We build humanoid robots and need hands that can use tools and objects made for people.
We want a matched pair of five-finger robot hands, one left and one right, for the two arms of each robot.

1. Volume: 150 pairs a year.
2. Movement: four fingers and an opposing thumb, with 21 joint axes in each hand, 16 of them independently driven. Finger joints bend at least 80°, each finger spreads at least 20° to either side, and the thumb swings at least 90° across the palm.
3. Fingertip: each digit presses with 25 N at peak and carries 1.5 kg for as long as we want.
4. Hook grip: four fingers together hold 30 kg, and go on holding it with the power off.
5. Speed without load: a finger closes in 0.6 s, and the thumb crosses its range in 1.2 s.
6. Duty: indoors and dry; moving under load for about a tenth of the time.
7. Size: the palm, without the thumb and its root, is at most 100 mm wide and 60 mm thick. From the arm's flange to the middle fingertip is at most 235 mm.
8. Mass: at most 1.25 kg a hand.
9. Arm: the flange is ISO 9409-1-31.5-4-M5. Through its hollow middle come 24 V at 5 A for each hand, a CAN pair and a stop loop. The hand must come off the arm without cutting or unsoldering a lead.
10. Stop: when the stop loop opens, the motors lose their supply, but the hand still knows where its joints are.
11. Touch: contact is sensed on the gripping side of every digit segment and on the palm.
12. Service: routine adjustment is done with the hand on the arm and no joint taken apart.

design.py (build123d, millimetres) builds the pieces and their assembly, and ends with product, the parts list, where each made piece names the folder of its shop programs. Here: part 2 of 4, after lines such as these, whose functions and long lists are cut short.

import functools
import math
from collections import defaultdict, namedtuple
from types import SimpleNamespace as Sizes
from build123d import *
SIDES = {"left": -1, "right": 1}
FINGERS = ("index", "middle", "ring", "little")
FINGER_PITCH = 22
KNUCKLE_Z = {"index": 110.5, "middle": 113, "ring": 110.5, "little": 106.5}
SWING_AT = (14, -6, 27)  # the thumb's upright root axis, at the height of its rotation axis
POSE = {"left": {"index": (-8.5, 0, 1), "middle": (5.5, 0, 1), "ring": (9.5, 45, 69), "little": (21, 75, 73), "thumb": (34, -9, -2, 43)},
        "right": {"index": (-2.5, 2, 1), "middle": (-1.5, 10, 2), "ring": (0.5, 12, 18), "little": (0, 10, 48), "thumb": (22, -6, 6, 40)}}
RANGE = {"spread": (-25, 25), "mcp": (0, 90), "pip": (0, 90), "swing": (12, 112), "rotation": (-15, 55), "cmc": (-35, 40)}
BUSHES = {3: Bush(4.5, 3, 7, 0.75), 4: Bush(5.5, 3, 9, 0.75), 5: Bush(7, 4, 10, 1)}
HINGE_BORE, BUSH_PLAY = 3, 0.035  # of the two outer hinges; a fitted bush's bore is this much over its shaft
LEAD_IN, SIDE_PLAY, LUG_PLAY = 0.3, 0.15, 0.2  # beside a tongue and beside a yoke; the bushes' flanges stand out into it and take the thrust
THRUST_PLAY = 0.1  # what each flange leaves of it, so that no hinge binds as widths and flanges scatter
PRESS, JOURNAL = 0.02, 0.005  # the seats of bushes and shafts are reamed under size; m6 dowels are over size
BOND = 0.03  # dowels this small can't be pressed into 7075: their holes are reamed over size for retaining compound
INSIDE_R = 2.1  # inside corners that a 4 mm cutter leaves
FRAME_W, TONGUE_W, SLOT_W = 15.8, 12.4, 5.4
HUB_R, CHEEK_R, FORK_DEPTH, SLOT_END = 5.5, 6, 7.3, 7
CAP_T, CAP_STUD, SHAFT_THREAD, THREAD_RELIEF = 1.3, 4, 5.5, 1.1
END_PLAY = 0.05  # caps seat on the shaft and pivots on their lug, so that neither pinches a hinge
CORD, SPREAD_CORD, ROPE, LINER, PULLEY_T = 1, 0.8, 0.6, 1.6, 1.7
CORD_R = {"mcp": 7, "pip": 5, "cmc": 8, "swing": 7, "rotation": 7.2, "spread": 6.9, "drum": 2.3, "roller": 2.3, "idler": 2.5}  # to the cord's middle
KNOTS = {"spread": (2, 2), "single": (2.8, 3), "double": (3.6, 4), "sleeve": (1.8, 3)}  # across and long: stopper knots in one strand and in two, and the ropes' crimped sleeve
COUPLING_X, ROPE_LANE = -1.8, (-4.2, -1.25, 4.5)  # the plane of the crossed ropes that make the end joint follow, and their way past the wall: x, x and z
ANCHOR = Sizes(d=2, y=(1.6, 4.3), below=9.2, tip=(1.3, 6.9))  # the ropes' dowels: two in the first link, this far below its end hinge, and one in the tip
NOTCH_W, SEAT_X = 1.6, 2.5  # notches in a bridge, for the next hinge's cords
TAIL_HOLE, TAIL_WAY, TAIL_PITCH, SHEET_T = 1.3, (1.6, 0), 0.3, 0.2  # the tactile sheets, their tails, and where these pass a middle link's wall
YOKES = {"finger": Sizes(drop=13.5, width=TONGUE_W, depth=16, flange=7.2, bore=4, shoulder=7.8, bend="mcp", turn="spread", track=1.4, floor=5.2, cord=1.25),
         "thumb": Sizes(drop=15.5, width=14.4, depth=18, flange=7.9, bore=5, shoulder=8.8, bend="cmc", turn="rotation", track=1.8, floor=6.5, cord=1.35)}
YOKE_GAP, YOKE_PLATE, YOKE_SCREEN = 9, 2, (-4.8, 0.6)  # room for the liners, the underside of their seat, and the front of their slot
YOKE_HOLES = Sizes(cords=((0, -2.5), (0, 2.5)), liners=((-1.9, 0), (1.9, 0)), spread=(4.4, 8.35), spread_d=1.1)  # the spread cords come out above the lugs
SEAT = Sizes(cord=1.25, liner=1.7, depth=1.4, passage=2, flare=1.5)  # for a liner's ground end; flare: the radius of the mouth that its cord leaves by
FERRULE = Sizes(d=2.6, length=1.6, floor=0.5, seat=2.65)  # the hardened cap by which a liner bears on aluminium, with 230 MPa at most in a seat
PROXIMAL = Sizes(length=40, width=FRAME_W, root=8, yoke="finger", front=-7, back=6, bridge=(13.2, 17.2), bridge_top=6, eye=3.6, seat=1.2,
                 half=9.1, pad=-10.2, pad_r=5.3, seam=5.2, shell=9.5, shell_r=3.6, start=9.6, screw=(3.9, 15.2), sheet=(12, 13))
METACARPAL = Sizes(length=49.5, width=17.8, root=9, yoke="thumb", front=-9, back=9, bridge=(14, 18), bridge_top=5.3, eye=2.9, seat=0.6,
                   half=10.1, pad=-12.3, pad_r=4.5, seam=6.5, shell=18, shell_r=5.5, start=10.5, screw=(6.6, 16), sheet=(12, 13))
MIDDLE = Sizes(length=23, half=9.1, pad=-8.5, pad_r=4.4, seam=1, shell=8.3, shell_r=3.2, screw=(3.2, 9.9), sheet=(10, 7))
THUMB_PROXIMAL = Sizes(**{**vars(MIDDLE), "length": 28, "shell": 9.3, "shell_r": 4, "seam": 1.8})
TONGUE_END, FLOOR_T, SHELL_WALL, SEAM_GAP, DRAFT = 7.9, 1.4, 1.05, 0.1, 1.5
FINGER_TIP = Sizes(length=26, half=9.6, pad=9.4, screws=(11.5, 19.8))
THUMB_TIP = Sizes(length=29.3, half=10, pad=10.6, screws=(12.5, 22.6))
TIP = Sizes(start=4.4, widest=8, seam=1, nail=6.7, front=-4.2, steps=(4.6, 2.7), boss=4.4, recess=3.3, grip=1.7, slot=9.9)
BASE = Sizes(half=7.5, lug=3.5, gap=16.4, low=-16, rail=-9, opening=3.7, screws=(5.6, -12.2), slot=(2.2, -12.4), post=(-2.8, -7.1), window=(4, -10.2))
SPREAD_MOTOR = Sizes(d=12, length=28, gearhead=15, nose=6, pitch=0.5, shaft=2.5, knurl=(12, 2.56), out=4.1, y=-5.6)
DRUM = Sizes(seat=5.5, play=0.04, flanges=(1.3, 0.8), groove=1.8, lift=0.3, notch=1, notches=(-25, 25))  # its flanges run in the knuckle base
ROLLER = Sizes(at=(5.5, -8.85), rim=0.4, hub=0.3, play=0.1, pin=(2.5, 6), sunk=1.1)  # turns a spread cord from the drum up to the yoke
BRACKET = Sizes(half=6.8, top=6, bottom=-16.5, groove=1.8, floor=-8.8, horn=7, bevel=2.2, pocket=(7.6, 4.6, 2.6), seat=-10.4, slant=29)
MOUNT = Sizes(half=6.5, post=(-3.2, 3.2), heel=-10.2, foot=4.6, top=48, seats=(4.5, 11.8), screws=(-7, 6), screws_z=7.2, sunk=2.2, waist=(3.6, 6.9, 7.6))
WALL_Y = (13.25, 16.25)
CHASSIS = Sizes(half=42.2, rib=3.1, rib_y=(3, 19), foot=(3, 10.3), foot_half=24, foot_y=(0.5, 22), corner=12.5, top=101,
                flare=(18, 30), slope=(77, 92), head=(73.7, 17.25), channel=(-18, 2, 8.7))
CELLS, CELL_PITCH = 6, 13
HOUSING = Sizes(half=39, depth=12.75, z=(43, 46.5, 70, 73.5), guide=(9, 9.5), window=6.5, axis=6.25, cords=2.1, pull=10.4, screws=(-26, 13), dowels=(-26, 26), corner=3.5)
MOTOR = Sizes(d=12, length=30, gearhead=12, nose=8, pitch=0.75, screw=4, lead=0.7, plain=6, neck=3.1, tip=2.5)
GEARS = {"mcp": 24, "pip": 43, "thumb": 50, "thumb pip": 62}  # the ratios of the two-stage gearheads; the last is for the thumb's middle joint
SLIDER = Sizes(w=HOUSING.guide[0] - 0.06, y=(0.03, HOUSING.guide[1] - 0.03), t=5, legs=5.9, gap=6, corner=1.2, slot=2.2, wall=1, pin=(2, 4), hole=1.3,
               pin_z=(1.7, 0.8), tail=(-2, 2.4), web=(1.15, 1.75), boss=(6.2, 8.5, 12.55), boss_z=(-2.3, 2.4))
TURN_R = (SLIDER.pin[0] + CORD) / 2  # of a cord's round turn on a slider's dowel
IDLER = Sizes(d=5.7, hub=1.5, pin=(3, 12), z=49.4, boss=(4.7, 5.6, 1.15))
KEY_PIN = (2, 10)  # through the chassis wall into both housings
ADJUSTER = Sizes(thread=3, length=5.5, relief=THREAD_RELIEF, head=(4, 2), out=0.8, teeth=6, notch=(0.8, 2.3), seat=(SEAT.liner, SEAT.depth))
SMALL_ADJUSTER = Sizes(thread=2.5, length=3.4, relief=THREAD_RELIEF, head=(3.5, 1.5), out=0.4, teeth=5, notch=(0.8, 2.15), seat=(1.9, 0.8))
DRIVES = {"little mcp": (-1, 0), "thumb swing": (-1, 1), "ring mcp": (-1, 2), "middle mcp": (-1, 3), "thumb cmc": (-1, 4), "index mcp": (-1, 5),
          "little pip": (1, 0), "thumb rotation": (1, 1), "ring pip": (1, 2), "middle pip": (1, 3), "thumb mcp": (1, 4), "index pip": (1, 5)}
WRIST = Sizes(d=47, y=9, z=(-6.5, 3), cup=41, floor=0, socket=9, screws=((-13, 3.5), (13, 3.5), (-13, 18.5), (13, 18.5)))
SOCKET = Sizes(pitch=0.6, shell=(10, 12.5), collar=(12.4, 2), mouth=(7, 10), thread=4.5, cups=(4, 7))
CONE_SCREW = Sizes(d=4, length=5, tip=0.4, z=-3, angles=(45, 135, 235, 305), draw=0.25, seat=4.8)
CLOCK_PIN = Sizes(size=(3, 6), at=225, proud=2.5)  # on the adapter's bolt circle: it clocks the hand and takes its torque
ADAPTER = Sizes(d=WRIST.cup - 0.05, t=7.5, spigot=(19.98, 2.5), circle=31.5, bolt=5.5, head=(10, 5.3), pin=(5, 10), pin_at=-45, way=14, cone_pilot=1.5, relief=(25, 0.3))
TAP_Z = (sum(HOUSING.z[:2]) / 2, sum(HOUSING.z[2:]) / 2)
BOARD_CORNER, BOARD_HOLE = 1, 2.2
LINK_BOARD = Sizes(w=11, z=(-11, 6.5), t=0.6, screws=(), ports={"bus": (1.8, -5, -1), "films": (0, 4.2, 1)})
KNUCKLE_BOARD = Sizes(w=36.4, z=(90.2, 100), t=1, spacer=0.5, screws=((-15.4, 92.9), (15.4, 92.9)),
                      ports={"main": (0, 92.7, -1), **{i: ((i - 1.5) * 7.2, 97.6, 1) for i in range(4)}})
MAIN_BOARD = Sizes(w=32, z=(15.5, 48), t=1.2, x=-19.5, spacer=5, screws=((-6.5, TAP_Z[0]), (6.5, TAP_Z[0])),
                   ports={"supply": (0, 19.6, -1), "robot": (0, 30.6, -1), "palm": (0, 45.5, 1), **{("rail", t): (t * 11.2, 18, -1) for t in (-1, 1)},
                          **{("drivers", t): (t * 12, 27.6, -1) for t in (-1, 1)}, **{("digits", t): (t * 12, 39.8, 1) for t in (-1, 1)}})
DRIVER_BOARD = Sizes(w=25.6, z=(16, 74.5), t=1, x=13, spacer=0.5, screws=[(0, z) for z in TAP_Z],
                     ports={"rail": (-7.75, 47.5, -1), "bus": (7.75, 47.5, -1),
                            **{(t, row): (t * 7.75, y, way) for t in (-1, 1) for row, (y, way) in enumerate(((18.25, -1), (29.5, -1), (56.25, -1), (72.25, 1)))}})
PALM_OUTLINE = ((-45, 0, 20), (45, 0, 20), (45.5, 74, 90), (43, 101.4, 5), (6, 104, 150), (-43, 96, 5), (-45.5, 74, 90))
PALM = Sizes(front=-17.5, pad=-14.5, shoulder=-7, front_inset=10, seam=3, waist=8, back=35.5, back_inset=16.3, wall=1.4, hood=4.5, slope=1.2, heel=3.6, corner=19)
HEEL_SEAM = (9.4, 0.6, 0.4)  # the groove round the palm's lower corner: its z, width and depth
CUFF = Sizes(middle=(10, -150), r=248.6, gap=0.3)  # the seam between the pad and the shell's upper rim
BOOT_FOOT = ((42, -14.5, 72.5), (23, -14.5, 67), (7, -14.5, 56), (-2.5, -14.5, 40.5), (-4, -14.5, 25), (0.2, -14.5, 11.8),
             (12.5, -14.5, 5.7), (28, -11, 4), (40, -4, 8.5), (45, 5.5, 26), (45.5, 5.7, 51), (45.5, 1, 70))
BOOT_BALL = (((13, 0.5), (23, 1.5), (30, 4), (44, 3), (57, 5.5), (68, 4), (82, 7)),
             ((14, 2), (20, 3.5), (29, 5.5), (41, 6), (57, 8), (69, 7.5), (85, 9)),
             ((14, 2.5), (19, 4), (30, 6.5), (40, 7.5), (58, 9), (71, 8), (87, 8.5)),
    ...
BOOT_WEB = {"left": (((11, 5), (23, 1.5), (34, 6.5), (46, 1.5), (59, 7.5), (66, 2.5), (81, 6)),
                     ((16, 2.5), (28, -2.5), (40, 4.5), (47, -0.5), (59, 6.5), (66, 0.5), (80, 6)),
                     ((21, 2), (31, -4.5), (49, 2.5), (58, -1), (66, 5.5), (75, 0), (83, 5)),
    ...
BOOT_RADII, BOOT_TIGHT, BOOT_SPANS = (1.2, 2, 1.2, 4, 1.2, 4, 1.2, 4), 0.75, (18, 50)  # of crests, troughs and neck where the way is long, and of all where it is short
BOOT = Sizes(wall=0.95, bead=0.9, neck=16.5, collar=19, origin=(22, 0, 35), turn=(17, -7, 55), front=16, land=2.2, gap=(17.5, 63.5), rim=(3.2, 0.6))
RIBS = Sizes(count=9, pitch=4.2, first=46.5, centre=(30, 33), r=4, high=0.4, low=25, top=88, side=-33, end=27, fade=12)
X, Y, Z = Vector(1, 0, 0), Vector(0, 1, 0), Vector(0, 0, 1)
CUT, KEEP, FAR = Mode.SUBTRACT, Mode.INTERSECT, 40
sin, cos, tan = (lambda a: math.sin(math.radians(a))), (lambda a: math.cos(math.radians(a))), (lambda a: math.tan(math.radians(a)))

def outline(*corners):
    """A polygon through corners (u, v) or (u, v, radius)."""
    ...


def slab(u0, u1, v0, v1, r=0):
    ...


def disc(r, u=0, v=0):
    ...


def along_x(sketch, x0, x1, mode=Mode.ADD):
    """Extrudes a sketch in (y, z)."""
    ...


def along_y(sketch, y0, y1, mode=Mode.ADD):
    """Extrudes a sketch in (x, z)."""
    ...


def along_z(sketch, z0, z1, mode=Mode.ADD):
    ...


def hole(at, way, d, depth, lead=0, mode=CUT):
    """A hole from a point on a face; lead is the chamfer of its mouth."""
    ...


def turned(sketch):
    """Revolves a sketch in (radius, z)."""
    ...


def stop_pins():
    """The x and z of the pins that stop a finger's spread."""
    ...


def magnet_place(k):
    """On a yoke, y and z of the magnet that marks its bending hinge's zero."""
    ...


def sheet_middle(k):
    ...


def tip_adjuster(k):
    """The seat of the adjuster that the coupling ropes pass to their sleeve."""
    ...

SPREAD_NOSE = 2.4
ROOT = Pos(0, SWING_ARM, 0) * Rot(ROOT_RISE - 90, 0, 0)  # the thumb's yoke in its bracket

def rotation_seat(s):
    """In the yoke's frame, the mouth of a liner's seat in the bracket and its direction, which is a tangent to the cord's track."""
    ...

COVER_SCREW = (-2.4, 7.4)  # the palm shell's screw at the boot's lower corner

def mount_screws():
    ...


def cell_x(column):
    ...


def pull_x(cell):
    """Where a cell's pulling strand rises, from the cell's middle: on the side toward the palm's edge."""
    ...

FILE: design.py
def make_screw_housing():
    """Six screw drives side by side; y = 0 lies on the chassis wall, which closes the sliders' guides"""
    k, (bottom, floor, roof, top) = HOUSING, HOUSING.z
    with BuildPart() as part:
        along_z(outline((-k.half, 0), (k.half, 0), (k.half, k.depth - k.corner), (k.half - k.corner, k.depth), (k.corner - k.half, k.depth), (-k.half, k.depth - k.corner)), bottom, top)
        for x in map(cell_x, range(CELLS)):
            along_y(slab(x - k.guide[0] / 2, x + k.guide[0] / 2, floor, roof, 1.55), 0, k.guide[1], CUT)
            along_y(slab(x - k.window / 2, x + k.window / 2, floor, roof, INSIDE_R), 0, k.depth, CUT)
            hole((x, k.axis, bottom), Z, MOTOR.nose, floor - bottom + 1.6)
            hole((x, k.axis, top), -Z, MOTOR.tip, top - roof)
            hole((x + pull_x(x), k.pull, top), -Z, ADJUSTER.thread, top - roof + 1.6)
            hole((x + CORD_R["idler"], k.cords, top), -Z, SEAT.cord, top - roof + 1)
            hole((x + CORD_R["idler"], k.cords, top), -Z, FERRULE.seat, FERRULE.length)
            hole((x + SLIDER.tail[0], SLIDER.tail[1], top), -Z, KNOTS["single"][0] + 0.6, top - roof + 1)  # the return strand's knot rises into this
        for x in k.screws:
            hole((x, 0, (floor + roof) / 2), Y, 2.2, k.depth)
            hole((x, k.depth, (floor + roof) / 2), -Y, 4.1, k.depth - k.guide[1])
        for x in k.dowels:
            hole((x, 0, IDLER.z), Y, KEY_PIN[0] + 0.05, KEY_PIN[1] / 2, LEAD_IN)
        for x, z in HOUSING_TAPS:
            hole((x, k.depth, z), -Y, 2, 6.5)
    return part.part


HOUSING_TAPS = [(x, TAP_Z[0]) for x in (-26, -13, 0, 13, 26)] + [(x, TAP_Z[1]) for x in (-13, 0, 13)]  # for the boards and the thumb mount


def slider_pins():
    """Where the dowels of the return strand and of the pulling strand go into a slider, and which way."""
    return ((TURN_R - CORD_R["idler"], SLIDER.y[0], SLIDER.pin_z[0]), Y), ((0, SLIDER.boss[2], SLIDER.pin_z[1]), -Y)


def make_slider():
    """The nut of a screw drive; its legs take the cords' tilt and land on the housing's floor. Each strand takes a round turn on a dowel and goes on through a wall
    to its knot, which lies outside: the return strand in front, with the knot on top, and the pulling strand in the boss behind, with the knot below"""
    k, half, (wide, neck, back), (low, high), round_end = SLIDER, SLIDER.w / 2, SLIDER.boss, SLIDER.boss_z, SLIDER.slot / 2 - 0.05
    front, rear = ((y - k.slot / 2, y + k.slot / 2) for y in (HOUSING.cords, HOUSING.pull))
    with BuildPart() as part:
        along_y(outline(*[(s * x, z) for s in (-1, 1) for x, z in ((half - k.corner, -k.legs), (half, k.corner - k.legs), (half, k.t - k.corner), (half - k.corner, k.t))[::s]]), *k.y)
        along_z(slab(-wide / 2, wide / 2, neck, back), low, high)
        along_z(slab(-FAR, FAR, neck + 0.25, FAR), high, k.t, CUT)  # the adjuster comes down behind this step
        along_z(slab(-k.gap / 2, k.gap / 2, -FAR, FAR), -k.legs, low, CUT)
        along_z(slab(-k.gap / 2, k.gap / 2, -FAR, neck, INSIDE_R), low, 0, CUT)
        hole((0, HOUSING.axis, 0), Z, MOTOR.screw, k.t)
        along_x(slab(*front, -k.slot / 2, k.t - k.wall, round_end), -FAR, k.web[0], CUT)
        hole((*k.tail, k.t), -Z, k.hole, k.wall + k.slot / 2)
        along_z(slab(k.web[1], FAR, *front, round_end), 0, k.t, CUT)  # the return strand comes back from the idler through this
        along_z(slab(-TURN_R - 0.75, TURN_R + 0.75, *rear, round_end), low + k.wall, high, CUT)
        for s in (-1, 1):
            hole((s * TURN_R, HOUSING.pull, low), Z, k.hole, k.wall)
        for at, way in slider_pins():
            hole(at, way, k.pin[0] + BOND, k.pin[1] + 1.2)
    return part.part


def finger_x(name):
    return (1.5 - FINGERS.index(name)) * FINGER_PITCH


def spread_z(name):
    return KNUCKLE_Z[name] - YOKES["finger"].drop


BACK_SCREWS = ((-22, 89), (22, 89), (-21, 7.3), (21, 7.3))  # the hood's, and the back cover's
HOOD = Sizes(seam=72, tabs=(-13, 13), tab=(8, 3.5, 1.2))  # it lies above the boot, and over two tabs of the back cover: their width, lap and thickness
SHELL_POST, INSERT = (0, 86), (3.2, 4)  # the palm shell's upper screw is driven from the back, into an insert


def wall_pins():
    """The x, diameter and length of the pins through the chassis wall: the idlers', and those that key the housings."""
    return [(x, *IDLER.pin) for x in map(cell_x, range(CELLS))] + [(x, *KEY_PIN) for x in HOUSING.dowels]


def chassis_edge(play=0):
    half, low, top, r = CHASSIS.half + play, CHASSIS.foot[0], CHASSIS.top, CHASSIS.corner
    return outline((-half, low, r), (half, low, r), (half, 90, 10), (half - 8, top, 6), (-10, top, 30), (9 - half, top - 7, 6), (-half, 87, 10))


def chassis():
    """The right hand's: a wall with a rib round its edge that thickens into the foot. Over the housings the wall is thicker,
    and the ribs run on beside the outer knuckle bases and slope into it"""
    k, (y0, y1), (low, high), (neck, back) = CHASSIS, WALL_Y, CHASSIS.foot, CHASSIS.head
    inner, top, beside = k.half - k.rib, k.top, finger_x("index") + BASE.half + 0.1
    steps = [[(s * inner, high, 3.3), (s * inner, z - 3, 6), (s * beside, z, INSIDE_R), (s * beside, 3 * FAR)] for s, name in ((1, "index"), (-1, "little"))
             for z in [spread_z(name) + BASE.low - 0.6]]
    tray = outline(*steps[0], *steps[1][::-1])
    with BuildPart() as part:
        along_y(chassis_edge(), k.foot_y[0], k.rib_y[1])
        along_x(outline((k.foot_y[0], 0), (FAR, 0), (FAR, neck), (back, neck), (back, top), (y0, top), (y0, k.slope[1], 6), (k.rib_y[0], k.slope[0], 10),
                        (k.rib_y[0], k.flare[1], 10), (k.foot_y[0], k.flare[0], 10)), -2 * FAR, 2 * FAR, KEEP)
        along_y(slab(-k.foot_half, k.foot_half, low, high), *k.foot_y)
        along_y(tray, -FAR, y0, CUT)
        along_y(tray & slab(-FAR, FAR, 0, neck), y1, FAR, CUT)
        for s in (-1, 1):  # reliefs for the back housing's square corners
            along_y(slab(s * (inner - 2 * INSIDE_R - 0.4), s * inner, neck - 5, neck + INSIDE_R, INSIDE_R), y1, FAR, CUT)
        for x0, x1 in ((-33, -15), (-9, 9), (15, 33)):  # windows for the leads
            along_y(slab(x0, x1, high, HOUSING.z[0] - 8, 3), y0, y1, CUT)
        for name in FINGERS:
            x, z = finger_x(name), spread_z(name)
            along_y(slab(x - BASE.opening + 0.6, x + BASE.opening - 0.6, HOUSING.z[3] + 1.5, z - 6.4, INSIDE_R), y0, back, CUT)
            for s in (-1, 1):
                hole((x + s * BASE.screws[0], back, z + BASE.screws[1]), -Y, 2.7, back - y0)
        for s in (-1, 1):  # the thumb's liners from the back row
            along_y(slab(s * FINGER_PITCH - 2.6, s * FINGER_PITCH + 2.6, HOUSING.z[3] + 2, 85, INSIDE_R), y0, back, CUT)
        wide, tall, proud = IDLER.boss
        for x in map(cell_x, range(CELLS)):
            along_y(slab(x - wide / 2, x + wide / 2, IDLER.z - tall / 2, IDLER.z + tall / 2, wide / 2 - 0.1), y0 - proud, y1 + proud)
        for x, d, _ in wall_pins():
            hole((x, y1 + proud, IDLER.z), -Y, d + BOND, y1 - y0 + 2 * proud)
        hole((SHELL_POST[0], back, SHELL_POST[1]), -Y, 2.2, back - y0)
        for x, z in [(s * x, sum(HOUSING.z[1:3]) / 2) for x in HOUSING.screws for s in (-1, 1)] + [*KNUCKLE_BOARD.screws, *BACK_SCREWS[:2]]:
            hole((x, back, z), -Y, 2, back - y0)
        for x, z in BACK_SCREWS[2:]:
            hole((x, k.foot_y[1], z), -Y, 2, 6.5)
        for x, z in mount_screws()[:2]:
            hole((x, k.foot_y[0], z), Y, 2, 6.5)
        for x, y in WRIST.screws:
            hole((x, y, low), Z, 3, high - low)
        hole((0, WRIST.y, low), Z, WRIST.socket + 0.5, high - low)
        along_y(slab(*k.channel, high + 2 * INSIDE_R, INSIDE_R), -FAR, y0, CUT)  # the socket's leads run forward in this, under the motors' ribbons
    return part.part


def mirrored(right):
    with BuildPart() as part:
        add(right)
        mirror(about=Plane.YZ, mode=Mode.REPLACE)
    return part.part


def make_right_chassis():
    return chassis()


def make_left_chassis():
    return mirrored(chassis())


def radial(angle, r, z=CONE_SCREW.z):
    """About the wrist's axis, a point at the height of its cone screws."""
    return Vector(r * cos(angle), r * sin(angle), z)


def make_wrist():
    """A cup about its own axis; it goes over the adapter, and four cone screws draw it down tight"""
    k, (low, high) = WRIST, WRIST.z
    with BuildPart() as part:
        turned(outline((k.socket / 2, k.floor), (k.cup / 2, k.floor), (k.cup / 2, low + 0.5), (k.cup / 2 + 0.5, low), (k.d / 2 - 0.5, low),
                       (k.d / 2, low + 0.5), (k.d / 2, high), (k.socket / 2, high)))
        for x, y in k.screws:
            hole((x, y - k.y, k.floor), Z, 3.4, high - k.floor, (6.9 - 3.4) / 2)
        for angle in CONE_SCREW.angles:
            hole(radial(angle, k.d / 2), radial(angle, 0) - radial(angle, 1), CONE_SCREW.d, (k.d - k.cup) / 2 + 0.3)
        hole(radial(CLOCK_PIN.at, ADAPTER.circle / 2, k.floor), Z, CLOCK_PIN.size[0] + BOND, high - k.floor, LEAD_IN)
    return part.part


def adapter_bolts():
    return [(ADAPTER.circle / 2 * cos(a), ADAPTER.circle / 2 * sin(a)) for a in range(0, 360, 90)]


def make_adapter():
    """Bolted to an ISO 9409-1-31.5-4-M5 flange before the hand goes on; the lead of the arm's hollow wrist comes up through its middle"""
    k, r, (spigot, proud), (head, sunk) = ADAPTER, ADAPTER.d / 2, ADAPTER.spigot, ADAPTER.head
    with BuildPart() as part:
        turned(outline((k.way / 2, 0), (k.way / 2, -k.t - proud), (spigot / 2 - 0.5, -k.t - proud), (spigot / 2, 0.5 - k.t - proud), (spigot / 2, -k.t), (r, -k.t), (r, -0.5), (r - 0.5, 0)))
        for x, y in adapter_bolts():
            hole((x, y, 0), -Z, k.bolt, k.t)
        with BuildSketch(), PolarLocations(k.circle / 2 + head / 2, len(adapter_bolts())):
            SlotCenterToCenter(head, head)
        extrude(amount=-sunk, mode=CUT)
        hole((0, 0, 0), -Z, *k.relief)  # the hand bears on the rim
        hole(radial(k.pin_at, k.circle / 2, 0), -Z, k.pin[0] - PRESS, k.t)
        hole(radial(CLOCK_PIN.at, k.circle / 2, 0), -Z, CLOCK_PIN.size[0] - PRESS, k.t, LEAD_IN)
        for angle in CONE_SCREW.angles:
            hole(radial(angle, r, CONE_SCREW.z - CONE_SCREW.draw), radial(angle, 0) - radial(angle, 1), k.cone_pilot, CONE_SCREW.seat / 2, (CONE_SCREW.seat - k.cone_pilot) / 2)
    return part.part


# ---------------------------------------------------------------- the palm's skin

def palm_section(y, inset, wall=0, top=0):
    """The palm's outline at depth y, drawn in by inset; top lifts its upper edge."""
    heel = -PALM.heel * sin(90 * min(max(y - PALM.shoulder, 0) / 16, 1)) ** 2 - 0.3 * inset * (y > PALM.waist)
    rounder, corners = PALM.corner * sin(90 * min(max(y - PALM.waist + 2, 0) / 18, 1)) ** 2, []
    for x, z, r in PALM_OUTLINE:
        edge = inset + wall
        r += rounder * (z > 90 and r < 50)
        corners.append((x - math.copysign(edge, x) * (abs(x) > 40), z + edge + heel if z == 0 else z - edge + top if z > 90 else z - inset - rounder * inset / 25, max(r - edge, 3) if r < 50 else r * (1 - edge / 30) * (1 - rounder / 30)))
    return Plane.XZ.offset(-y) * outline(*corners).face()


@functools.cache
def palm_front(wall=0):
    """From past the seam to the flat front."""
    k = PALM
    rows = [(k.shoulder + (k.seam + 1 + wall - k.shoulder) * i / 5, 0) for i in range(5, 0, -1)]
    rows += [(k.shoulder + (k.front + wall - k.shoulder) * sin(a), (k.front_inset - wall) * (1 - cos(a))) for a in range(0, 85, 14)]
    return Solid.make_loft([palm_section(y, inset, wall).outer_wire() for y, inset in rows])


@functools.cache
def palm_back(wall=0):
    """From past the seam to the flat back; its top rises to a hood behind the knuckles and then slopes away."""
    k = PALM
    rows = [(k.waist + (k.seam - 4.4 - wall - k.waist) * i / 3, 0) for i in range(3, 0, -1)]
    rows += [(k.waist + (k.back - wall - k.waist) * sin(a), (k.back_inset - wall) * (1 - cos(a))) for a in range(0, 85, 12)]
    rise = lambda y, inset: k.hood * sin(90 * min(max(y - k.seam, 0) / 15, 1)) ** 2 - (k.slope - 0.5) * max(inset - 1, 0)
    return Solid.make_loft([palm_section(y, inset, wall, rise(y, inset)).outer_wire() for y, inset in rows])


def knuckle_opening():
    along_y(outline((-41, 84), (41, 84), (41, 3 * FAR), (-41, 3 * FAR)), PALM.pad + PALM.wall, WALL_Y[1] + 0.5, CUT)
    for s, name in ((1, "index"), (-1, "little")):
        along_x(slab(-9.5, 11, spread_z(name) - 0.8, 3 * FAR, 4), s * 38, s * 50, CUT)
    along_z(disc(WRIST.d / 2 + 0.2, 0, WRIST.y), -5, WRIST.z[1] + 0.2, CUT)


def on_shell(spot):
    """The point of the palm's covers in line with spot, as seen from inside the palm, and its normal."""
    source = Vector(BOOT.origin)
    way = spot - source
    skin = palm_back() if spot.Y > PALM.seam else palm_front()
    point, normal = max(skin.find_intersection_points(Axis(source, way)), key=lambda hit: hit[0].dot(way))
    return (point, normal) if point.Y > PALM.pad else (source + way * ((PALM.pad - source.Y) / way.Y), -Y)


def across(ring):
    """The direction of a ring at each of its points."""
    return [(b - a).normalized() for a, b in zip(ring[-1:] + ring[:-1], ring[1:] + ring[:1])]


@functools.cache
def boot_foot(grow=0):
    """The boot's edge on the palm shell, through the points of its table and one between each two; grow moves it outward."""
    if grow:
        return [on_shell(p + way.cross(on_shell(p)[1]) * grow)[0] for p, way in zip(boot_foot(), across(boot_foot()))]
    keys = [Vector(p) for p in BOOT_FOOT]
    between = [((keys[i - 2] + keys[i - 1]) * 9 - keys[i - 3] - keys[i]) / 16 for i in (*range(2, len(keys)), 0, 1)]
    return [on_shell(Vector(p.X, max(p.Y, PALM.pad), p.Z))[0] for pair in zip(keys, between) for p in pair]


def boot_print(grow):
    """The boot's edge as seen from the front, run out past the thumb's side."""
    spots = [Vector(p.X, p.Z) for p in boot_foot(grow)[:BOOT.front]]
    with BuildSketch() as sketch:
        with BuildLine():
            Spline(*spots)
            Polyline(spots[-1], (60, spots[-1].Y + 22), (60, spots[0].Y + 10), spots[0])
        make_face()
    return sketch.sketch


def boot_side(grow):
    """The boot's edge as seen from the thumb's side, run out to the front."""
    spots = [Vector(p.Y, p.Z) for p in boot_foot(grow)[BOOT.front - 2:] + boot_foot(grow)[:1]]
    with BuildSketch() as sketch:
        with BuildLine():
            Spline(*spots)
            Polyline(spots[-1], (-FAR, spots[-1].Y + 1), (-FAR, spots[0].Y), spots[0])
        make_face()
    return sketch.sketch


def cuff(gap=0):
    """From the front, what lies under the pad's upper seam."""
    return disc(CUFF.r + gap, *CUFF.middle) & slab(-2 * FAR, 2 * FAR, -FAR, 3 * FAR)


def shell_posts():
    """The palm shell's: x and z, the y of the face that it bears on, and its diameter"""
    face, k = WALL_Y[0] - HOUSING.depth, MAIN_BOARD
    heads = [(k.x + x, z, face - k.spacer - k.t - 2.1, 4) for x, z in k.screws]  # a hard grip presses these onto the main board's screws
    return [(*SHELL_POST, WALL_Y[0], 6.4), (*COVER_SCREW, SWING_AT[1] - MOUNT.half, 6.4), (-2, TAP_Z[1], face, 5), (*BACK_SCREWS[2], face, 5), *heads]


@functools.cache
def palm_shell():
    k = PALM
    with BuildPart() as room:
        add(palm_front(k.wall))
        along_y(slab(-2 * FAR, 2 * FAR, -FAR, 3 * FAR), -FAR, k.pad + k.wall, CUT)
    with BuildPart() as part:
        add(palm_front())
        along_y(slab(-2 * FAR, 2 * FAR, -FAR, 3 * FAR), -FAR, k.seam, KEEP)
        along_y(cuff(CUFF.gap), -FAR, k.pad, CUT)
        add(room.part, mode=CUT)
        with BuildPart(mode=CUT):
            along_z(slab(-2 * FAR, -FAR / 2, -FAR, FAR), HEEL_SEAM[0], sum(HEEL_SEAM[:2]))
            add(palm_front(HEEL_SEAM[2]), mode=CUT)
        knuckle_opening()
        with BuildPart(mode=CUT):
            along_y(boot_print(-BOOT.land - 0.3), -FAR, FAR)
            along_x(boot_side(-BOOT.land - 0.3), -FAR, 2 * FAR, KEEP)
        along_x(slab(-FAR, FAR, *BOOT.gap), FAR - 5, 2 * FAR, CUT)  # it goes on past the thumb
        for x, z, y, d in shell_posts():
            hole((x, k.pad + k.wall / 2, z), Y, d, y - k.pad - k.wall / 2, mode=Mode.ADD)
        hole((SHELL_POST[0], WALL_Y[0], SHELL_POST[1]), -Y, INSERT[0] + 0.1, INSERT[1])
        hole((SHELL_POST[0], WALL_Y[0], SHELL_POST[1]), -Y, 2.3, INSERT[1] + 1)
        hole((COVER_SCREW[0], k.pad, COVER_SCREW[1]), Y, 2.3, 2 * k.wall, 1.1)
        along_y(palm_slot(), k.pad, k.pad + k.wall + 0.5, CUT)
    return part.part


BOSS_FLOOR = 2  # under the heads of the back cover's screws
PALM_SHEET = (24, 44, -21, 56)  # its width and height, and the x and z of its middle
PALM_SLOT = (5, 3)  # at its upper edge, for its tail and plug


def palm_slot():
    (_, h, x, z), (w, high) = PALM_SHEET, PALM_SLOT
    return slab(x - w / 2, x + w / 2, z + h / 2, z + h / 2 + high, 1)


@functools.cache
def palm_pad():
    k, (cx, cz), face = PALM, RIBS.centre, palm_front().bounding_box().min.Y
    with BuildPart() as part:
        add(palm_front())
        along_y(cuff(), -FAR, k.pad, KEEP)
        along_y(boot_print(0.3), -FAR, FAR, CUT)
        along_y(boot_print(BOOT.rim[0]), -FAR, face + BOOT.rim[1], CUT)
        # The ribs: arcs round the thumb's root that fade out at the pad's edges
        for r in (RIBS.first + i * RIBS.pitch for i in range(RIBS.count)):
            start = math.degrees(math.acos((RIBS.end - cx) / r) if cz + r < RIBS.top else math.pi - math.asin((RIBS.top - cz) / r))
            stop = math.degrees(math.pi - math.asin((RIBS.low - cz) / r) if cx - r > RIBS.side else math.acos((RIBS.side - cx) / r))
            start, stop, level = min(start, stop - 4), stop, face + RIBS.r - RIBS.high
            with BuildPart(mode=Mode.PRIVATE) as rib:
                revolve(Plane((cx + r * cos(start), level, cz + r * sin(start)), x_dir=Y, z_dir=(-sin(start), 0, cos(start))) * (disc(RIBS.r) - slab(0.48 - RIBS.r, FAR, -FAR, FAR)),
                        Axis((cx, 0, cz), -Y), stop - start)
                for a, s in ((start, -1), (stop, 1)):
                    mouth = Plane((cx + r * cos(a), level, cz + r * sin(a)), x_dir=Y, z_dir=(-sin(a), 0, cos(a)))
                    sweep_axis = Axis(mouth.origin + Y * (RIBS.fade - RIBS.r), (cos(a), 0, sin(a)))
                    revolve(mouth * (disc(RIBS.r) - slab(0.48 - RIBS.r, FAR, -FAR, FAR)), sweep_axis if s < 0 else -sweep_axis, math.degrees(math.acos(1 - 0.7 / RIBS.fade)))
            add(rib.part)
        hole((COVER_SCREW[0], k.pad, COVER_SCREW[1]), -Y, 4.8, 5)
        w, h, x, z = PALM_SHEET
        along_y(slab(x - w / 2 - 0.2, x + w / 2 + 0.2, z - h / 2 - 0.2, z + h / 2 + 0.2) + palm_slot(), k.pad - SHEET_T, 0, CUT)
    return part.part


def back_screws():
    return [(x, z, CHASSIS.head[1] if z > CHASSIS.head[0] else CHASSIS.foot_y[1]) for x, z in BACK_SCREWS]


@functools.cache
def back_skin():
    k = PALM
    with BuildPart() as part:
        add(palm_back())
        along_y(slab(-2 * FAR, 2 * FAR, -FAR, 4 * FAR), -FAR, k.seam + SEAM_GAP, CUT)
        along_z(slab(-WRIST.d / 2 - 0.15, WRIST.d / 2 + 0.15, -FAR, WRIST.y), -FAR, WRIST.z[1] + 0.2, CUT)
        add(palm_back(k.wall), mode=CUT)
        along_y(chassis_edge(0.2), k.waist, CHASSIS.head[1] + 0.2, CUT)
        knuckle_opening()
        for x, z, y in back_screws():
            with BuildPart(mode=Mode.PRIVATE) as boss:
                hole((x, y, z), Y, 6.4, k.back - y, mode=Mode.ADD)
                add(palm_back(k.wall / 2), mode=KEEP)
            add(boss.part)
            hole((x, y, z), Y, 2.3, BOSS_FLOOR)
            hole((x, y + BOSS_FLOOR, z), Y, 4.3, FAR)
    return part.part

@functools.cache
def back_cover():
    (w, lap, t), inside = HOOD.tab, palm_back(PALM.wall).bounding_box().max.Y
    with BuildPart() as part:
        add(back_skin())
        along_z(slab(-2 * FAR, 2 * FAR, -FAR, FAR), HOOD.seam, 4 * FAR, CUT)
        for x in HOOD.tabs:
            along_x(outline((inside + 0.2, HOOD.seam - lap - t), (inside + 0.2, HOOD.seam), (inside - SEAM_GAP, HOOD.seam), (inside - SEAM_GAP, HOOD.seam + lap),
                            (inside - SEAM_GAP - t, HOOD.seam + lap), (inside - SEAM_GAP - t, HOOD.seam - lap + 0.3)), x - w / 2, x + w / 2)
    return part.part


@functools.cache
def hood():
    """Comes off by two screws and bares all twelve adjusters, those in front through the chassis' windows"""
    with BuildPart() as part:
        add(back_skin())
        along_z(slab(-2 * FAR, 2 * FAR, -FAR, FAR), -FAR, HOOD.seam + 2 * SEAM_GAP, CUT)
    return part.part


def thumb_frames(s, pose):
    swing, rotation, cmc, mcp = pose
    frames = {"swing": Pos(s * SWING_AT[0], *SWING_AT[1:]) * Rot(0, 0, -s * (90 + swing))}
    frames["rotation"] = frames["swing"] * ROOT * Rot(0, s * rotation, 0)
    frames["cmc"] = frames["rotation"] * Pos(0, 0, YOKES["thumb"].drop) * Rot(cmc, 0, 0)
    frames["mcp"] = frames["cmc"] * Pos(0, 0, METACARPAL.length) * Rot(mcp, 0, 0)
    frames["ip"] = frames["mcp"] * Pos(0, 0, THUMB_PROXIMAL.length) * Rot(mcp, 0, 0)
    return frames


def closed_curve(points):
    """A smooth ring through the points, in two halves."""
    half, ring = len(points) // 2, [*points, points[0]]
    way = lambda i: (points[(i + 1) % len(points)] - points[i - 1]) / 2
    return Wire([Edge.make_spline(ring[i:i + half + 1], [way(i), way((i + half) % len(points))], parameters=list(range(half + 1)), scale=False) for i in (0, half)])


def band(*rings):
    return list(Shell.make_loft([closed_curve(points) for points in rings]).faces())


def folds(rings):
    """Lofted bands: the foot's bead, a straight flank between two rings, a round crest or trough through five, and so on."""
    flanks, rounds = [rings[i:i + 2] for i in range(1, len(rings), 5)], [rings[i:i + 5] for i in range(2, len(rings) - 1, 5)]
    return [face for some in [rings[:2], *flanks, *rounds] for face in band(*some)]


def boot_frame(s):
    """The boot's own frame in the hand: the three blocks of its mould draw along its axes."""
    about_z, about_y, about_x = BOOT.turn
    return Pos(s * BOOT.origin[0], *BOOT.origin[1:]) * Rot(0, 0, s * about_z) * Rot(0, s * about_y, 0) * Rot(about_x, 0, 0)


def collar(link, z):
    """The metacarpal's skin at height z, from the middle of its pad."""
    k = METACARPAL
    side, front, back = lambda y: k.half - abs(y - k.seam) * tan(DRAFT), k.pad + k.pad_r, k.shell - k.shell_r
    half = [(0, k.pad), *[(side(k.pad) - k.pad_r * (1 - sin(a)), front - k.pad_r * cos(a)) for a in (0, 45, 90)], *[(side(y), y) for y in (-4, 0, 4, 8)],
            *[(side(k.shell) - k.shell_r * (1 - cos(a)), back + k.shell_r * sin(a)) for a in (0, 45, 90)], (2, k.shell)]
    return [(link * Pos(x, y, z)).position for x, y in (*half, (0, k.shell), *[(-x, y) for x, y in half[:0:-1]])]


def boot_centres(side, link):
    """For each point of the boot's edge, the centres and radii of its section from foot to lip; a crest's radius is positive."""
    (short, long), half = BOOT_SPANS, BOOT.wall / 2
    foot, neck, lip = [(a + b) / 2 for a, b in zip(boot_foot(), boot_foot(-BOOT.land))], collar(link, BOOT.neck), collar(link, BOOT.collar)
    keys = (*BOOT_WEB[side][3:], *BOOT_BALL, *BOOT_WEB[side][:3])
    ups = [way.cross(b - a).normalized() for way, a, b in zip(across([a + b for a, b in zip(foot, neck)]), foot, neck)]
    eased = lambda ring, j, share: ring[j] + ((ring[j - 1] + ring[(j + 1) % len(ring)]) / 2 - ring[j]) * share
    turns = [[a + (b - a) * (p[0] + q[0]) / 200 + eased(ups, j, 0.5).normalized() * (p[1] + q[1]) / 2 for p, q in zip(keys[j // 2], keys[(j + 1) // 2 % len(keys)])]
             for j, (a, b) in enumerate(zip(foot, neck))]
    for j, (a, b, end, way) in enumerate(zip(foot, neck, lip, across(neck))):
        out, room = way.cross((end - b).normalized()), min(max(((b - a).length - short) / (long - short), 0), 1)
        radii = [(BOOT_TIGHT + room * (r - BOOT_TIGHT)) * (-1) ** i for i, r in enumerate(BOOT_RADII)]
        yield [a, *[eased(ring, j, room / 2) for ring in zip(*turns)], b + out * (half - radii[-1]), end + out * half], [0, *radii, 0]


def boot_rings(side):
    """The rings of the bellows' outside and inside, as it sits on the thumb: its wall runs round the centres as a belt round pulleys."""
    link, own, outer, inner = thumb_frames(1, POSE[side]["thumb"])["cmc"], boot_frame(SIDES[side]).inverse(), [], []
    centres, radii = zip(*boot_centres(side, link))
    for c, r, ways, a, b in zip(centres, radii, zip(*map(across, zip(*centres))), boot_foot(), boot_foot(-BOOT.land)):
        def normal(i, way):
            """Of the flank that follows centre i."""
            run = (c[i + 1] - c[i]) - way * way.dot(c[i + 1] - c[i])
            slope = (r[i] - r[i + 1]) / run.length
            return run.normalized() * slope + way.cross(run.normalized()) * math.sqrt(1 - slope ** 2)

        wall = []
        for i in range(1, len(c) - 1):
            first, last, axis = normal(i - 1, ways[i]), normal(i, ways[i]), ways[i] * -math.copysign(1, r[i])
            turn = math.degrees(math.atan2(first.cross(last).dot(axis), first.dot(last))) % 360
            wall += [(c[i] + n * r[i], n) for k in range(5) for n in [first * cos(turn * k / 4) + axis.cross(first) * sin(turn * k / 4)]]
        wall.append((c[-1], ways[-1].cross(Plane(link).z_dir)))
        outer.append([a, a + on_shell(a)[1] * BOOT.bead, *[p + n * BOOT.wall / 2 for p, n in wall]])
        inner.append([(a + b) / 2, b, *[p - n * BOOT.wall / 2 for p, n in wall]])
    return [[[(own * Pos(SIDES[side] * p.X, p.Y, p.Z)).position for p in ring] for ring in zip(*sections)] for sections in (outer, inner)]


def closed(faces):
    solid = Solid(Shell(faces))
    return solid if solid.volume > 0 else Solid(Shell([-face for face in faces]))


def boot(side):
    outer, inner = boot_rings(side)
    with BuildPart() as part:
        add(closed(folds(outer) + folds(inner) + band(outer[0], inner[0]) + band(outer[-1], inner[-1])), clean=False)
    return part.part


def make_right_palm_shell():
    return palm_shell()


def make_left_palm_shell():
    return mirrored(palm_shell())


def make_right_palm_pad():
    return palm_pad()


def make_left_palm_pad():
    return mirrored(palm_pad())


def make_right_back_cover():
    return back_cover()


def make_left_back_cover():
    return mirrored(back_cover())


def make_right_hood():
    return hood()


def make_left_hood():
    return mirrored(hood())


def make_right_boot():
    return boot("right")


def make_left_boot():
    return boot("left")


# ---------------------------------------------------------------- bought parts

def bush(bore):
    """The flange's outer face lies on z = 0."""
    k, inside = BUSHES[bore], (bore + BUSH_PLAY) / 2
    with BuildPart() as part:
        turned(outline((inside, -k.width), (k.outside / 2, -k.width), (k.outside / 2, -k.lip), (k.flange / 2, -k.lip), (k.flange / 2, 0), (inside + LEAD_IN, 0), (inside, -LEAD_IN)))
    return part.part


def cone_screw():
    """ISO 4027; its top lies on z = 0."""
    k, r = CONE_SCREW, CONE_SCREW.d / 2
    with BuildPart() as part:
        turned(outline((0, -k.length), (k.tip / 2, -k.length), (r, r - k.tip / 2 - k.length), (r, -0.4), (r - 0.4, 0), (0, 0)))
        with BuildSketch():
            RegularPolygon(1, 6, major_radius=False)
        extrude(amount=-1.5, mode=CUT)
    return part.part


def rod(d, length):
    with BuildPart() as part:
        turned(outline((0, 0), (d / 2 - 0.15, 0), (d / 2, 0.2), (d / 2, length - 0.2), (d / 2 - 0.15, length), (0, length)))
    return part.part


def dowel_pin(d, length):
    """ISO 8734, m6"""
    return rod(d + JOURNAL, length)


def cap_screw(d, length):
    """ISO 4762"""
    head, key = {2: (3.8, 1.5), 2.5: (4.5, 2), 5: (8.5, 4)}[d]
    with BuildPart() as part:
        turned(outline((0, -length), (d * 0.38, -length), (d / 2, d * 0.12 - length), (d / 2, 0), (head / 2, 0), (head / 2, d * 0.9), (head / 2 - d * 0.07, d), (0, d)))
        with BuildSketch(Plane.XY.offset(d)):
            RegularPolygon(key / 2, 6, major_radius=False)
        extrude(amount=-d * 0.55, mode=CUT)
    return part.part


def countersunk_screw(d, length, head, key):
    with BuildPart() as part:
        turned(outline((0, -length), (d * 0.4, -length), (d / 2, d * 0.1 - length), (d / 2, (d - head) / 2), (head / 2, 0), (0, 0)))
        with BuildSketch():
            RegularPolygon(key / 2, 6, major_radius=False)
        extrude(amount=-d * 0.44, mode=CUT)
    return part.part


def sleeve(d, bore, length):
    with BuildPart() as part:
        turned(slab(bore / 2, d / 2, 0, length))
    return part.part


def tactile_sheet(w, h):
    with BuildPart() as part:
        along_y(slab(-w / 2, w / 2, -h / 2, h / 2, 1), -SHEET_T, 0)
    return part.part


def motor_case(k, nose, bore):
    """Angle sensor, motor and planetary gearhead; the face that bears on the work lies on z = 0."""
    r, gearhead = k.d / 2, -k.gearhead
    with BuildPart() as part:
        turned(outline((0, -k.length), (r - 0.4, -k.length), (r, 0.4 - k.length), (r, gearhead - 0.5), (r - 0.3, gearhead - 0.5), (r - 0.3, gearhead), (r, gearhead), (r, 0),
                       (k.nose / 2, 0), (k.nose / 2, nose), (bore / 2 + 0.02, nose), (bore / 2 + 0.02, -5), (0, -5)))
    return part.part


NOSE = HOUSING.z[1] - HOUSING.z[0] - 0.3
SCREW_SPAN = (HOUSING.z[1] - HOUSING.z[0] + MOTOR.plain - 1, HOUSING.z[2] - HOUSING.z[0] - 0.2)


def lead_screw():
    r, neck, tip, (start, end) = MOTOR.screw / 2, MOTOR.neck / 2, MOTOR.tip / 2 - 0.025, SCREW_SPAN
    with BuildPart() as part:
        turned(outline((0, -4.9), (r, -4.9), (r, NOSE), (neck, NOSE), (neck, start), (r, start), (r, end), (tip, end), (tip, end + 3), (tip - 0.3, end + 3.3), (0, end + 3.3)))
    return part.part


def spread_shaft():
    r, end, (count, crest) = SPREAD_MOTOR.shaft / 2, SPREAD_NOSE + SPREAD_MOTOR.out, SPREAD_MOTOR.knurl
    radii = (crest / 2, SPREAD_MOTOR.shaft - crest / 2) * count
    with BuildPart() as part:
        turned(outline((0, -4.9), (r, -4.9), (r, end - 0.2), (r - 0.2, end), (0, end)))
        along_z(outline(*[(radius * cos(180 * i / count), radius * sin(180 * i / count)) for i, radius in enumerate(radii)]), SPREAD_NOSE + 0.7, end - 0.3)
    return part.part


def wrist_socket():
    (shell, out), (collar, thick), (mouth, deep), (cups, top), r = SOCKET.shell, SOCKET.collar, SOCKET.mouth, SOCKET.cups, WRIST.socket / 2
    with BuildPart() as part:
        turned(outline((mouth / 2, -out), (shell / 2, -out), (shell / 2, -thick), (collar / 2, -thick), (collar / 2, 0), (r, 0), (r, SOCKET.thread),
                       (cups / 2, SOCKET.thread), (cups / 2, top), (0, top), (0, deep - out), (mouth / 2, deep - out)))
    return part.part


# ---------------------------------------------------------------- circuit boards, each in its own x and y, the parts on top

def board(k):
    with BuildPart() as part:
        along_z(slab(-k.w / 2, k.w / 2, *k.z, BOARD_CORNER), 0, k.t)
        for at in k.screws:
            hole((*at, 0), Z, BOARD_HOLE, k.t)
    return part.part


def make_link_board():
    return board(LINK_BOARD)


def make_knuckle_board():
    return board(KNUCKLE_BOARD)


def make_main_board():
    return board(MAIN_BOARD)


def make_driver_board():
    return board(DRIVER_BOARD)


# ---------------------------------------------------------------- where every copy goes

PLACES, BODIES = defaultdict(list), defaultdict(list)
JOINS, JOINTS, COUPLES, MOTORS, CABLES, ORDER, TOOLS, MOUNTED, SLINGS = ([] for _ in range(9))
Link = namedtuple("Link", "body frame")


def put(piece, link, at=Location()):
    PLACES[piece].append(link.frame * at)
    BODIES[link.body].append(name := f"{piece}-{len(PLACES[piece])}")
    return name


def facing(at, way):
    return Plane(at, z_dir=way).location


def spot(link, *p):
    return (link.frame * Pos(*p)).position


def toward(link, way):
    return spot(link, *way) - link.frame.position


def step(link, way, travel, *copies):
    return {"put": list(copies), "from": list(toward(link, Vector(way).normalized())), "travel": travel}


def group(name, first, *steps):
    return {"group": name, "steps": [{"put": [first]}, *steps]}


def hinge(parent, child, axis, span=None, angle=0):
    JOINTS.append({"name": child.body, "type": "hinge", "on": parent.body, "moves": child.body, "at": list(child.frame.position), "axis": list(toward(child, axis)),
                   **({"range": [span[0] - angle, span[1] - angle]} if span else {})})


def bush_pair(bore, seat, frame, ends, gap):
    """Presses two bushes into a frame, each up to its flange."""
    names = [put(f"Bush {bore}", seat, facing(Vector(at) + way * (gap - THRUST_PLAY), way)) for at, way in ends]
    JOINS.extend([name, frame, "press"] for name in names)
    return [step(seat, way, 5, name) for name, (_, way) in zip(names, ends)]


def bending_hinge(fork_link, cheeks, z, width, tongue, frame, bore, tongue_width, names, back):
    """Bushes in the tongue; then pulleys, shaft and caps in the fork. Gives the steps before and after the two links meet.
    The shaft takes one cap first, and is pressed in until that stops it."""
    shaft_piece, cap_piece, pulleys = names
    pin = put(shaft_piece, fork_link, facing((0, 0, z), X))
    JOINS.append([pin, cheeks, "press"])
    ends = [(spot(Link("", tongue.frame.inverse() * fork_link.frame), s * tongue_width / 2, 0, z), s * X) for s in (-1, 1)]
    last_cap, first_cap = (step(fork_link, s * X, CAP_STUD + 2, put(cap_piece, fork_link, facing((s * (width / 2 + END_PLAY), 0, z), s * X) * Rot(0, 0, 90))) for s in (-1, 1))
    ORDER.append(group(f"{pin} with its cap", pin, first_cap))
    after = [step(fork_link, back, 20, put(piece, fork_link, facing((x, 0, z), X))) for piece, x in pulleys]
    return bush_pair(bore, tongue, frame, ends, SIDE_PLAY), after + [step(fork_link, X, 20, f"@{pin} with its cap"), last_cap]


def pivots(piece, lugs, frame, seat, bore, ends):
    """Two pivots, screwed through the lugs of one link into the bushes of the next."""
    pins = [put(piece, lugs, lugs.frame.inverse() * seat.frame * facing(Vector(at) + way * (LUG_PLAY + BASE.lug), way)) for at, way in ends]
    return bush_pair(bore, seat, frame, ends, LUG_PLAY), [step(seat, way, 9, pin) for (_, way), pin in zip(ends, pins)]


def glued(piece, link, frame, at, way, travel=6):
    JOINS.append([name := put(piece, link, at), frame, "glue"])
    return step(link, way, travel, name)


def dowel(link, frame, size, at, way):
    return glued(f"Dowel {size}", link, frame, facing(at, way), -way, 18)


def ferrule(link, frame, floor, way):
    return glued("Liner ferrule", link, frame, facing(floor, way), way, 12)


def side_shell(piece, link, k):
    return [step(link, Y, 14, put(piece, link))] + [step(link, s * X, 6, put("Shell screw", link, facing((s * k.half, *k.screw), s * X))) for s in (-1, 1)]


def digit(label, links, thumb, angles):
    """The yoke and the three links that bend. Gives their frames' names, the steps that dress the yoke, and the steps that follow."""
    root, first, second, tip = links
    yk, long, short, end = (YOKES["thumb"], METACARPAL, THUMB_PROXIMAL, THUMB_TIP) if thumb else (YOKES["finger"], PROXIMAL, MIDDLE, FINGER_TIP)
    one, two, three, skin_name = ("Metacarpal", "Thumb proximal", "Thumb distal", "Thumb tip") if thumb else ("Proximal", "Middle", "Distal", "Fingertip")
    frames = [put("Thumb yoke" if thumb else "Finger yoke", root), put(f"{one} frame", first), put(f"{two} frame", second), put(f"{three} frame", tip)]
    pulley_name, shaft_name = ("Thumb root pulley", "Thumb root shaft") if thumb else ("Knuckle pulley", "Knuckle shaft")
    backs = [(0, cos(a / 2), s * sin(a / 2)) for a, s in zip(angles, (-1, 1, 1))]
    in_yoke, knuckle = bending_hinge(first, frames[1], 0, long.width, root, frames[0], yk.bore, yk.width, (shaft_name, "Knuckle cap", [(pulley_name, 0)]), backs[0])
    in_second, middle = bending_hinge(first, frames[1], long.length, FRAME_W, second, frames[2], HINGE_BORE, TONGUE_W,
                                      ("Hinge shaft", "Middle cap", [("Hub pulley", 0), ("Coupling pulley", COUPLING_X)]), backs[1])
    in_tip, last = bending_hinge(second, frames[2], short.length, FRAME_W, tip, frames[3], HINGE_BORE, TONGUE_W, ("Hinge shaft", "End cap", [("Hub pulley", COUPLING_X)]), backs[2])
    in_yoke.append(glued("Magnet", root, frames[0], facing((yk.width / 2, *magnet_place(yk)), -X), X))
    in_yoke += [ferrule(root, frames[0], (*at, YOKE_PLATE + FERRULE.length), -Z) for at in YOKE_HOLES.cords]
    # The ropes come crimped to length with their adjuster on them; it is laid into its recess and screwed in
    in_tip.append({"put": [put("Small adjuster", tip, Pos(tip_adjuster(end) + Z * SMALL_ADJUSTER.out))],
                   "path": [list(toward(tip, Z) * (SMALL_ADJUSTER.length - SMALL_ADJUSTER.out + 0.1)), list(toward(tip, Y) * 8)]})
    steps = [
        group(f"{label} tip", frames[3], *in_tip, dowel(tip, frames[3], "2x12", (-6, *ANCHOR.tip), X),
              glued(f"{skin_name} tactile sheet", tip, frames[3], Location(), -Y), glued(f"{skin_name} pad", tip, frames[3], Location(), -Y, 12)),
        group(f"{label} second link", frames[2], *in_second,
              glued("Small tactile sheet", second, frames[2], Pos(0, -HUB_R, sheet_middle(short)), -Y), glued(f"{two} pad", second, frames[2], Location(), -Y, 12),
              step(second, Z, 14, f"@{label} tip"), *last),
        group(label, frames[1], *[dowel(first, frames[1], "2x6", (-6.4, y, long.length - ANCHOR.below), X) for y in ANCHOR.y],
              *[ferrule(first, frames[1], ferrule_place(long, s), -Z) for s in (-1, 1)],
              glued("Large tactile sheet", first, frames[1], Pos(0, long.front, sheet_middle(long)), -Y), glued(f"{one} pad", first, frames[1], Location(), -Y, 18),
              step(first, Z, 14, f"@{label} second link"), *middle)]
    # On its yoke the digit is strung, and then closed; the board sits on a peelable adhesive pad
    knuckle += [glued("Link board", first, frames[1], board_place(long), Y),
                *side_shell(f"{one} shell", first, long), *side_shell(f"{two} shell", second, short), step(tip, Y, 12, put(f"{skin_name} shell", tip)),
                *[step(tip, Y, 7, put("Shell screw", tip, facing((0, y + TIP.grip, z), Y))) for z, y in zip(end.screws, TIP.steps)]]
    hinge(root, first, X, RANGE[yk.bend], angles[0])
    hinge(first, second, X, RANGE["pip"], angles[1])
    hinge(second, tip, X, RANGE["pip"], angles[2])
    COUPLES.append({"follows": tip.body, "drive": second.body, "ratio": 1, "cable": True})
    TOOLS.append({"on": frames[3], "at": list(spot(tip, 0, -6, end.length - 8)), "payload_kg": 1.5})  # carried for good; the peak of 25 N stands under loads
    return frames, in_yoke, steps, knuckle


def ferrule_place(k, s):
    return s * SEAT_X, k.seat + NOTCH_W / 2, k.bridge[0]


def board_place(k):
    return Plane((0, k.bridge_top, k.start - LINK_BOARD.z[0]), x_dir=-X, z_dir=Y).location


SPREAD_PLANE = ROLLER.play + (PULLEY_T - BASE.gap) / 2  # the y of the rollers' grooves


def spread_adjuster(s):
    return Vector(s * YOKE_HOLES.spread[0], YOKES["finger"].depth / 2 + SMALL_ADJUSTER.out, YOKE_HOLES.spread[1])


def finger(side, name, palm):
    label, (spread, mcp, pip), k = f"{side} {name}", POSE[side][name], YOKES["finger"]
    ratio = -CORD_R["spread"] / CORD_R["drum"]
    base = Link(palm.body, palm.frame * Pos(SIDES[side] * finger_x(name), 0, spread_z(name)))
    root = Link(f"{label} spread", base.frame * Rot(0, spread, 0))
    first = Link(f"{label} mcp", root.frame * Pos(0, 0, k.drop) * Rot(mcp, 0, 0))
    second = Link(f"{label} pip", first.frame * Pos(0, 0, PROXIMAL.length) * Rot(pip, 0, 0))
    tip = Link(f"{label} dip", second.frame * Pos(0, 0, MIDDLE.length) * Rot(pip, 0, 0))
    spindle = Link(f"{label} spread motor", base.frame * Pos(0, SPREAD_MOTOR.y, BASE.low) * Rot(0, 0, ratio * spread))
    hinge(palm, root, Y, RANGE["spread"], spread)
    hinge(palm, spindle, Z)
    frames, in_yoke, steps, knuckle = digit(label, (root, first, second, tip), False, (mcp, pip, pip))
    block = put("Knuckle base", base)
    seats, pins = pivots("Spread pivot", base, frames[0], root, k.bore, [((0, s * k.depth / 2, 0), s * Y) for s in (-1, 1)])
    stops = [dowel(base, block, "2x5", (x, BASE.gap / 2 + BASE.lug - 0.2, z), -Y) for x, z in stop_pins()]
    case, out, drum = put("Spread motor", Link(palm.body, spindle.frame)), put("Spread motor shaft", spindle), put("Drum", spindle, Pos(0, 0, SPREAD_NOSE + DRUM.lift))
    JOINS.append([drum, out, "press"])
    COUPLES.append({"follows": spindle.body, "drive": root.body, "ratio": ratio, "cable": True})
    MOTORS.append({"joint": root.body, "by": [case, out], "rated": 0.67, "peak": 1.1, "speed": 180})  # 3:1 by the cord; the drum's flanges and the rollers take up to 26%
    in_yoke += [step(root, Y, 6, put("Small adjuster", root, facing(spread_adjuster(s), Y))) for s in (-1, 1)]
    (x, z), rollers = ROLLER.at, []
    for s in (-1, 1):
        rollers += [step(base, s * X, 8, put("Roller", base, facing((s * x, SPREAD_PLANE, z), Y))), dowel(base, block, "2.5x6", (s * x, ROLLER.sunk - BASE.gap / 2 - BASE.lug, z), Y)]
    steps[-1]["steps"] += [step(first, -Z, 20, f"@{label} yoke"), *knuckle]
    ORDER.extend([group(f"{label} yoke", frames[0], *in_yoke, *seats), *steps,
                  {"group": f"{label} spread drive", "steps": [{"put": [case, out]}, step(base, Z, 6, drum)]},
                  group(f"{label} module", block, *rollers, step(root, Z, 20, f"@{label}"), *stops, *pins)])
    screws = [step(base, Y, 10, put("Screw M2.5x10", base, facing((s * BASE.screws[0], CHASSIS.head[1], BASE.screws[1]), Y))) for s in (-1, 1)]
    return Sizes(kind=(k, PROXIMAL, MIDDLE), end=FINGER_TIP, base=base, root=root, first=first, second=second, tip=tip, spindle=spindle,
                 fit=[step(palm, Z, 60, f"@{label} module"), *screws], drive=step(base, -Z, 10, f"@{label} spread drive"))


def thumb(side, palm):
    s, label, k, (swing, rotation, cmc, mcp) = SIDES[side], f"{side} thumb", YOKES["thumb"], POSE[side]["thumb"]
    bracket, root, first, second, tip = (Link(f"{label} {joint}", palm.frame * frame) for joint, frame in thumb_frames(s, POSE[side]["thumb"]).items())
    stand = Link(palm.body, palm.frame * Pos(0, SWING_AT[1], 0) * Rot(0, 0, 90 - 90 * s))
    hinge(palm, bracket, -s * Z, RANGE["swing"], swing)
    hinge(bracket, root, s * Y, RANGE["rotation"], rotation)
    frames, in_yoke, steps, knuckle = digit(label, (root, first, second, tip), True, (cmc, mcp, mcp))
    mount, arm = put("Thumb mount", stand), put("Thumb bracket", bracket)
    in_arm, swing_pins = pivots("Thumb pivot", palm, arm, bracket, k.bore, [((0, 0, BRACKET.bottom), -Z), ((0, 0, BRACKET.top), Z)])
    seats, pins = pivots("Thumb pivot", bracket, frames[0], root, k.bore, [((0, t * k.depth / 2, 0), t * Y) for t in (-1, 1)])
    in_arm += [ferrule(Link(bracket.body, bracket.frame * ROOT), arm, mouth + run * FERRULE.length, -run) for mouth, run in map(rotation_seat, (-1, 1))]
    in_mount = [ferrule(stand, mount, (MOUNT.post[0] + FERRULE.length, t * MOUNT.seats[0], MOUNT.seats[1]), -X) for t in (-1, 1)]
    ORDER.extend([group(f"{label} yoke", frames[0], *in_yoke, *seats), *steps, group(f"{label} bracket", arm, *in_arm, step(root, Z, 20, f"@{label} yoke"), *pins),
                  group(f"{label} root", mount, *in_mount, step(stand, X, 20, f"@{label} bracket"), *swing_pins, step(first, Z, 22, f"@{label}"), *knuckle)])
    screws = [step(palm, -Y, 20, put("Screw M2x16", palm, facing((s * x, SWING_AT[1] - MOUNT.half + MOUNT.sunk, z), -Y))) for x, z in mount_screws()]
    return Sizes(kind=(k, METACARPAL, THUMB_PROXIMAL), end=THUMB_TIP, bracket=bracket, root=root, first=first, second=second, tip=tip, fit=[step(palm, -Y, 30, f"@{label} root"), *screws])


# A screw drive's motor, 12 x 16 with a slotted iron stator, 4.6 N mm an ampere and 4 ohms (estimated): N mm rated (0.87 A, for a tenth of the time;
# the screw holds without current) and at peak (1.45 A), and turns a minute without load
MOTOR_TORQUE, MOTOR_SPEED = (4, 6.7), 50000
# The share of the force that gearhead, greased screw and slider's guide pass on
EFFICIENCY = 0.8 * 0.37 * 0.85
# A greased liner passes exp(-friction x angle). The angles are the most that each drive's working strand turns through, over both hands and the joints' ranges
LINER_FRICTION = 0.07
LINER_TURNS = {"mcp": 90, "pip": 415, "thumb swing": 360, "thumb rotation": 570, "thumb cmc": 450, "thumb mcp": 600}


def gears(kind, who):
    return GEARS.get(f"{who} {kind}") or GEARS.get(who) or GEARS[kind]


def rating(kind, who, joint):
    """What a screw drive gives at its joint, in N m and degrees a second."""
    ratio = gears(kind, who) * 2 * math.pi * CORD_R[kind] / MOTOR.lead
    share = math.exp(-LINER_FRICTION * math.radians(LINER_TURNS.get(f"{who} {joint}") or LINER_TURNS[joint]))
    rated, peak = (round(torque * ratio * EFFICIENCY * share / 1000, 2) for torque in MOTOR_TORQUE)
    return {"rated": rated, "peak": peak, "speed": round(6 * MOTOR_SPEED / ratio)}


def screw_drives(side, palm, row, digits):
    """One housing with its six motors, sliders and adjusters. Gives each joint's cell, and the steps that fit the housing."""
    housing = Link(palm.body, palm.frame * Pos(0, WALL_Y[row > 0], 0) * Rot(0, 0, 90 - 90 * row))
    block, inside, idlers, cells = put("Screw housing", housing), [], [], {}
    for name, (_, column) in ((n, c) for n, c in DRIVES.items() if c[0] == row and n.split()[0] in digits):
        who, joint = name.split()
        kind = "pip" if name == "thumb mcp" else joint
        angle = POSE[side][who][(("swing", "rotation", "cmc", "mcp") if who == "thumb" else ("spread", "mcp", "pip")).index(joint)]
        ratio, (low, high) = math.radians(CORD_R[kind]), RANGE[kind]
        cell = Link(palm.body, housing.frame * Pos(row * SIDES[side] * cell_x(column), 0, 0))
        nut = Link(f"{side} {name} slider", cell.frame * Pos(0, 0, HOUSING.z[2] - SLIDER.t - 0.3 - (angle - low) * ratio))
        spindle = Link(f"{side} {name} screw", cell.frame * Pos(0, HOUSING.axis, HOUSING.z[0]))
        out = pull_x(row * SIDES[side] * cell_x(column))
        slider, case, screw = put("Slider", nut), put(f"Screw motor {gears(kind, who)}", Link(palm.body, spindle.frame)), put(f"Lead screw {gears(kind, who)}", spindle)
        JOINTS.append({"name": nut.body, "type": "slide", "on": palm.body, "moves": nut.body, "at": list(spot(nut, 0, HOUSING.axis, 0)), "axis": list(toward(nut, -Z)),
                       "range": [(low - angle) * ratio, (high - angle) * ratio]})
        hinge(palm, spindle, Z)
        COUPLES.extend([{"follows": nut.body, "drive": f"{side} {name}", "ratio": ratio, "cable": True},
                        {"follows": spindle.body, "drive": nut.body, "ratio": 360 / MOTOR.lead, "between": [screw, slider]}])
        MOTORS.append({"joint": f"{side} {name}", "by": [case, screw], **rating(kind, who, joint)})
        inside += [step(cell, -Y, 14, slider), *[dowel(nut, slider, "2x4", Vector(at) + way * 0.05, way) for at, way in slider_pins()], step(cell, -Z, 32, case, screw),
                   step(cell, Z, 7, put("Adjuster", cell, Pos(out, HOUSING.pull, HOUSING.z[3] + ADJUSTER.out))),
                   ferrule(cell, block, (CORD_R["idler"], HOUSING.cords, HOUSING.z[3] - FERRULE.length), Z)]
        idlers.append(put("Idler", cell, facing((0, HOUSING.cords, IDLER.z), Y)))
        cells[name] = Sizes(cell=cell, nut=nut, spindle=spindle, row=row, column=column, out=out)
    ORDER.append(group(f"{side} drives {row}", block, *inside))
    screws = [put("Screw M2x12", housing, facing((x, HOUSING.guide[1], sum(HOUSING.z[1:3]) / 2), Y)) for x in HOUSING.screws]
    return cells, [step(housing, Y, 6, *idlers), step(housing, Y, 16, f"@{side} drives {row}"), step(housing, Y, 14, *screws)]
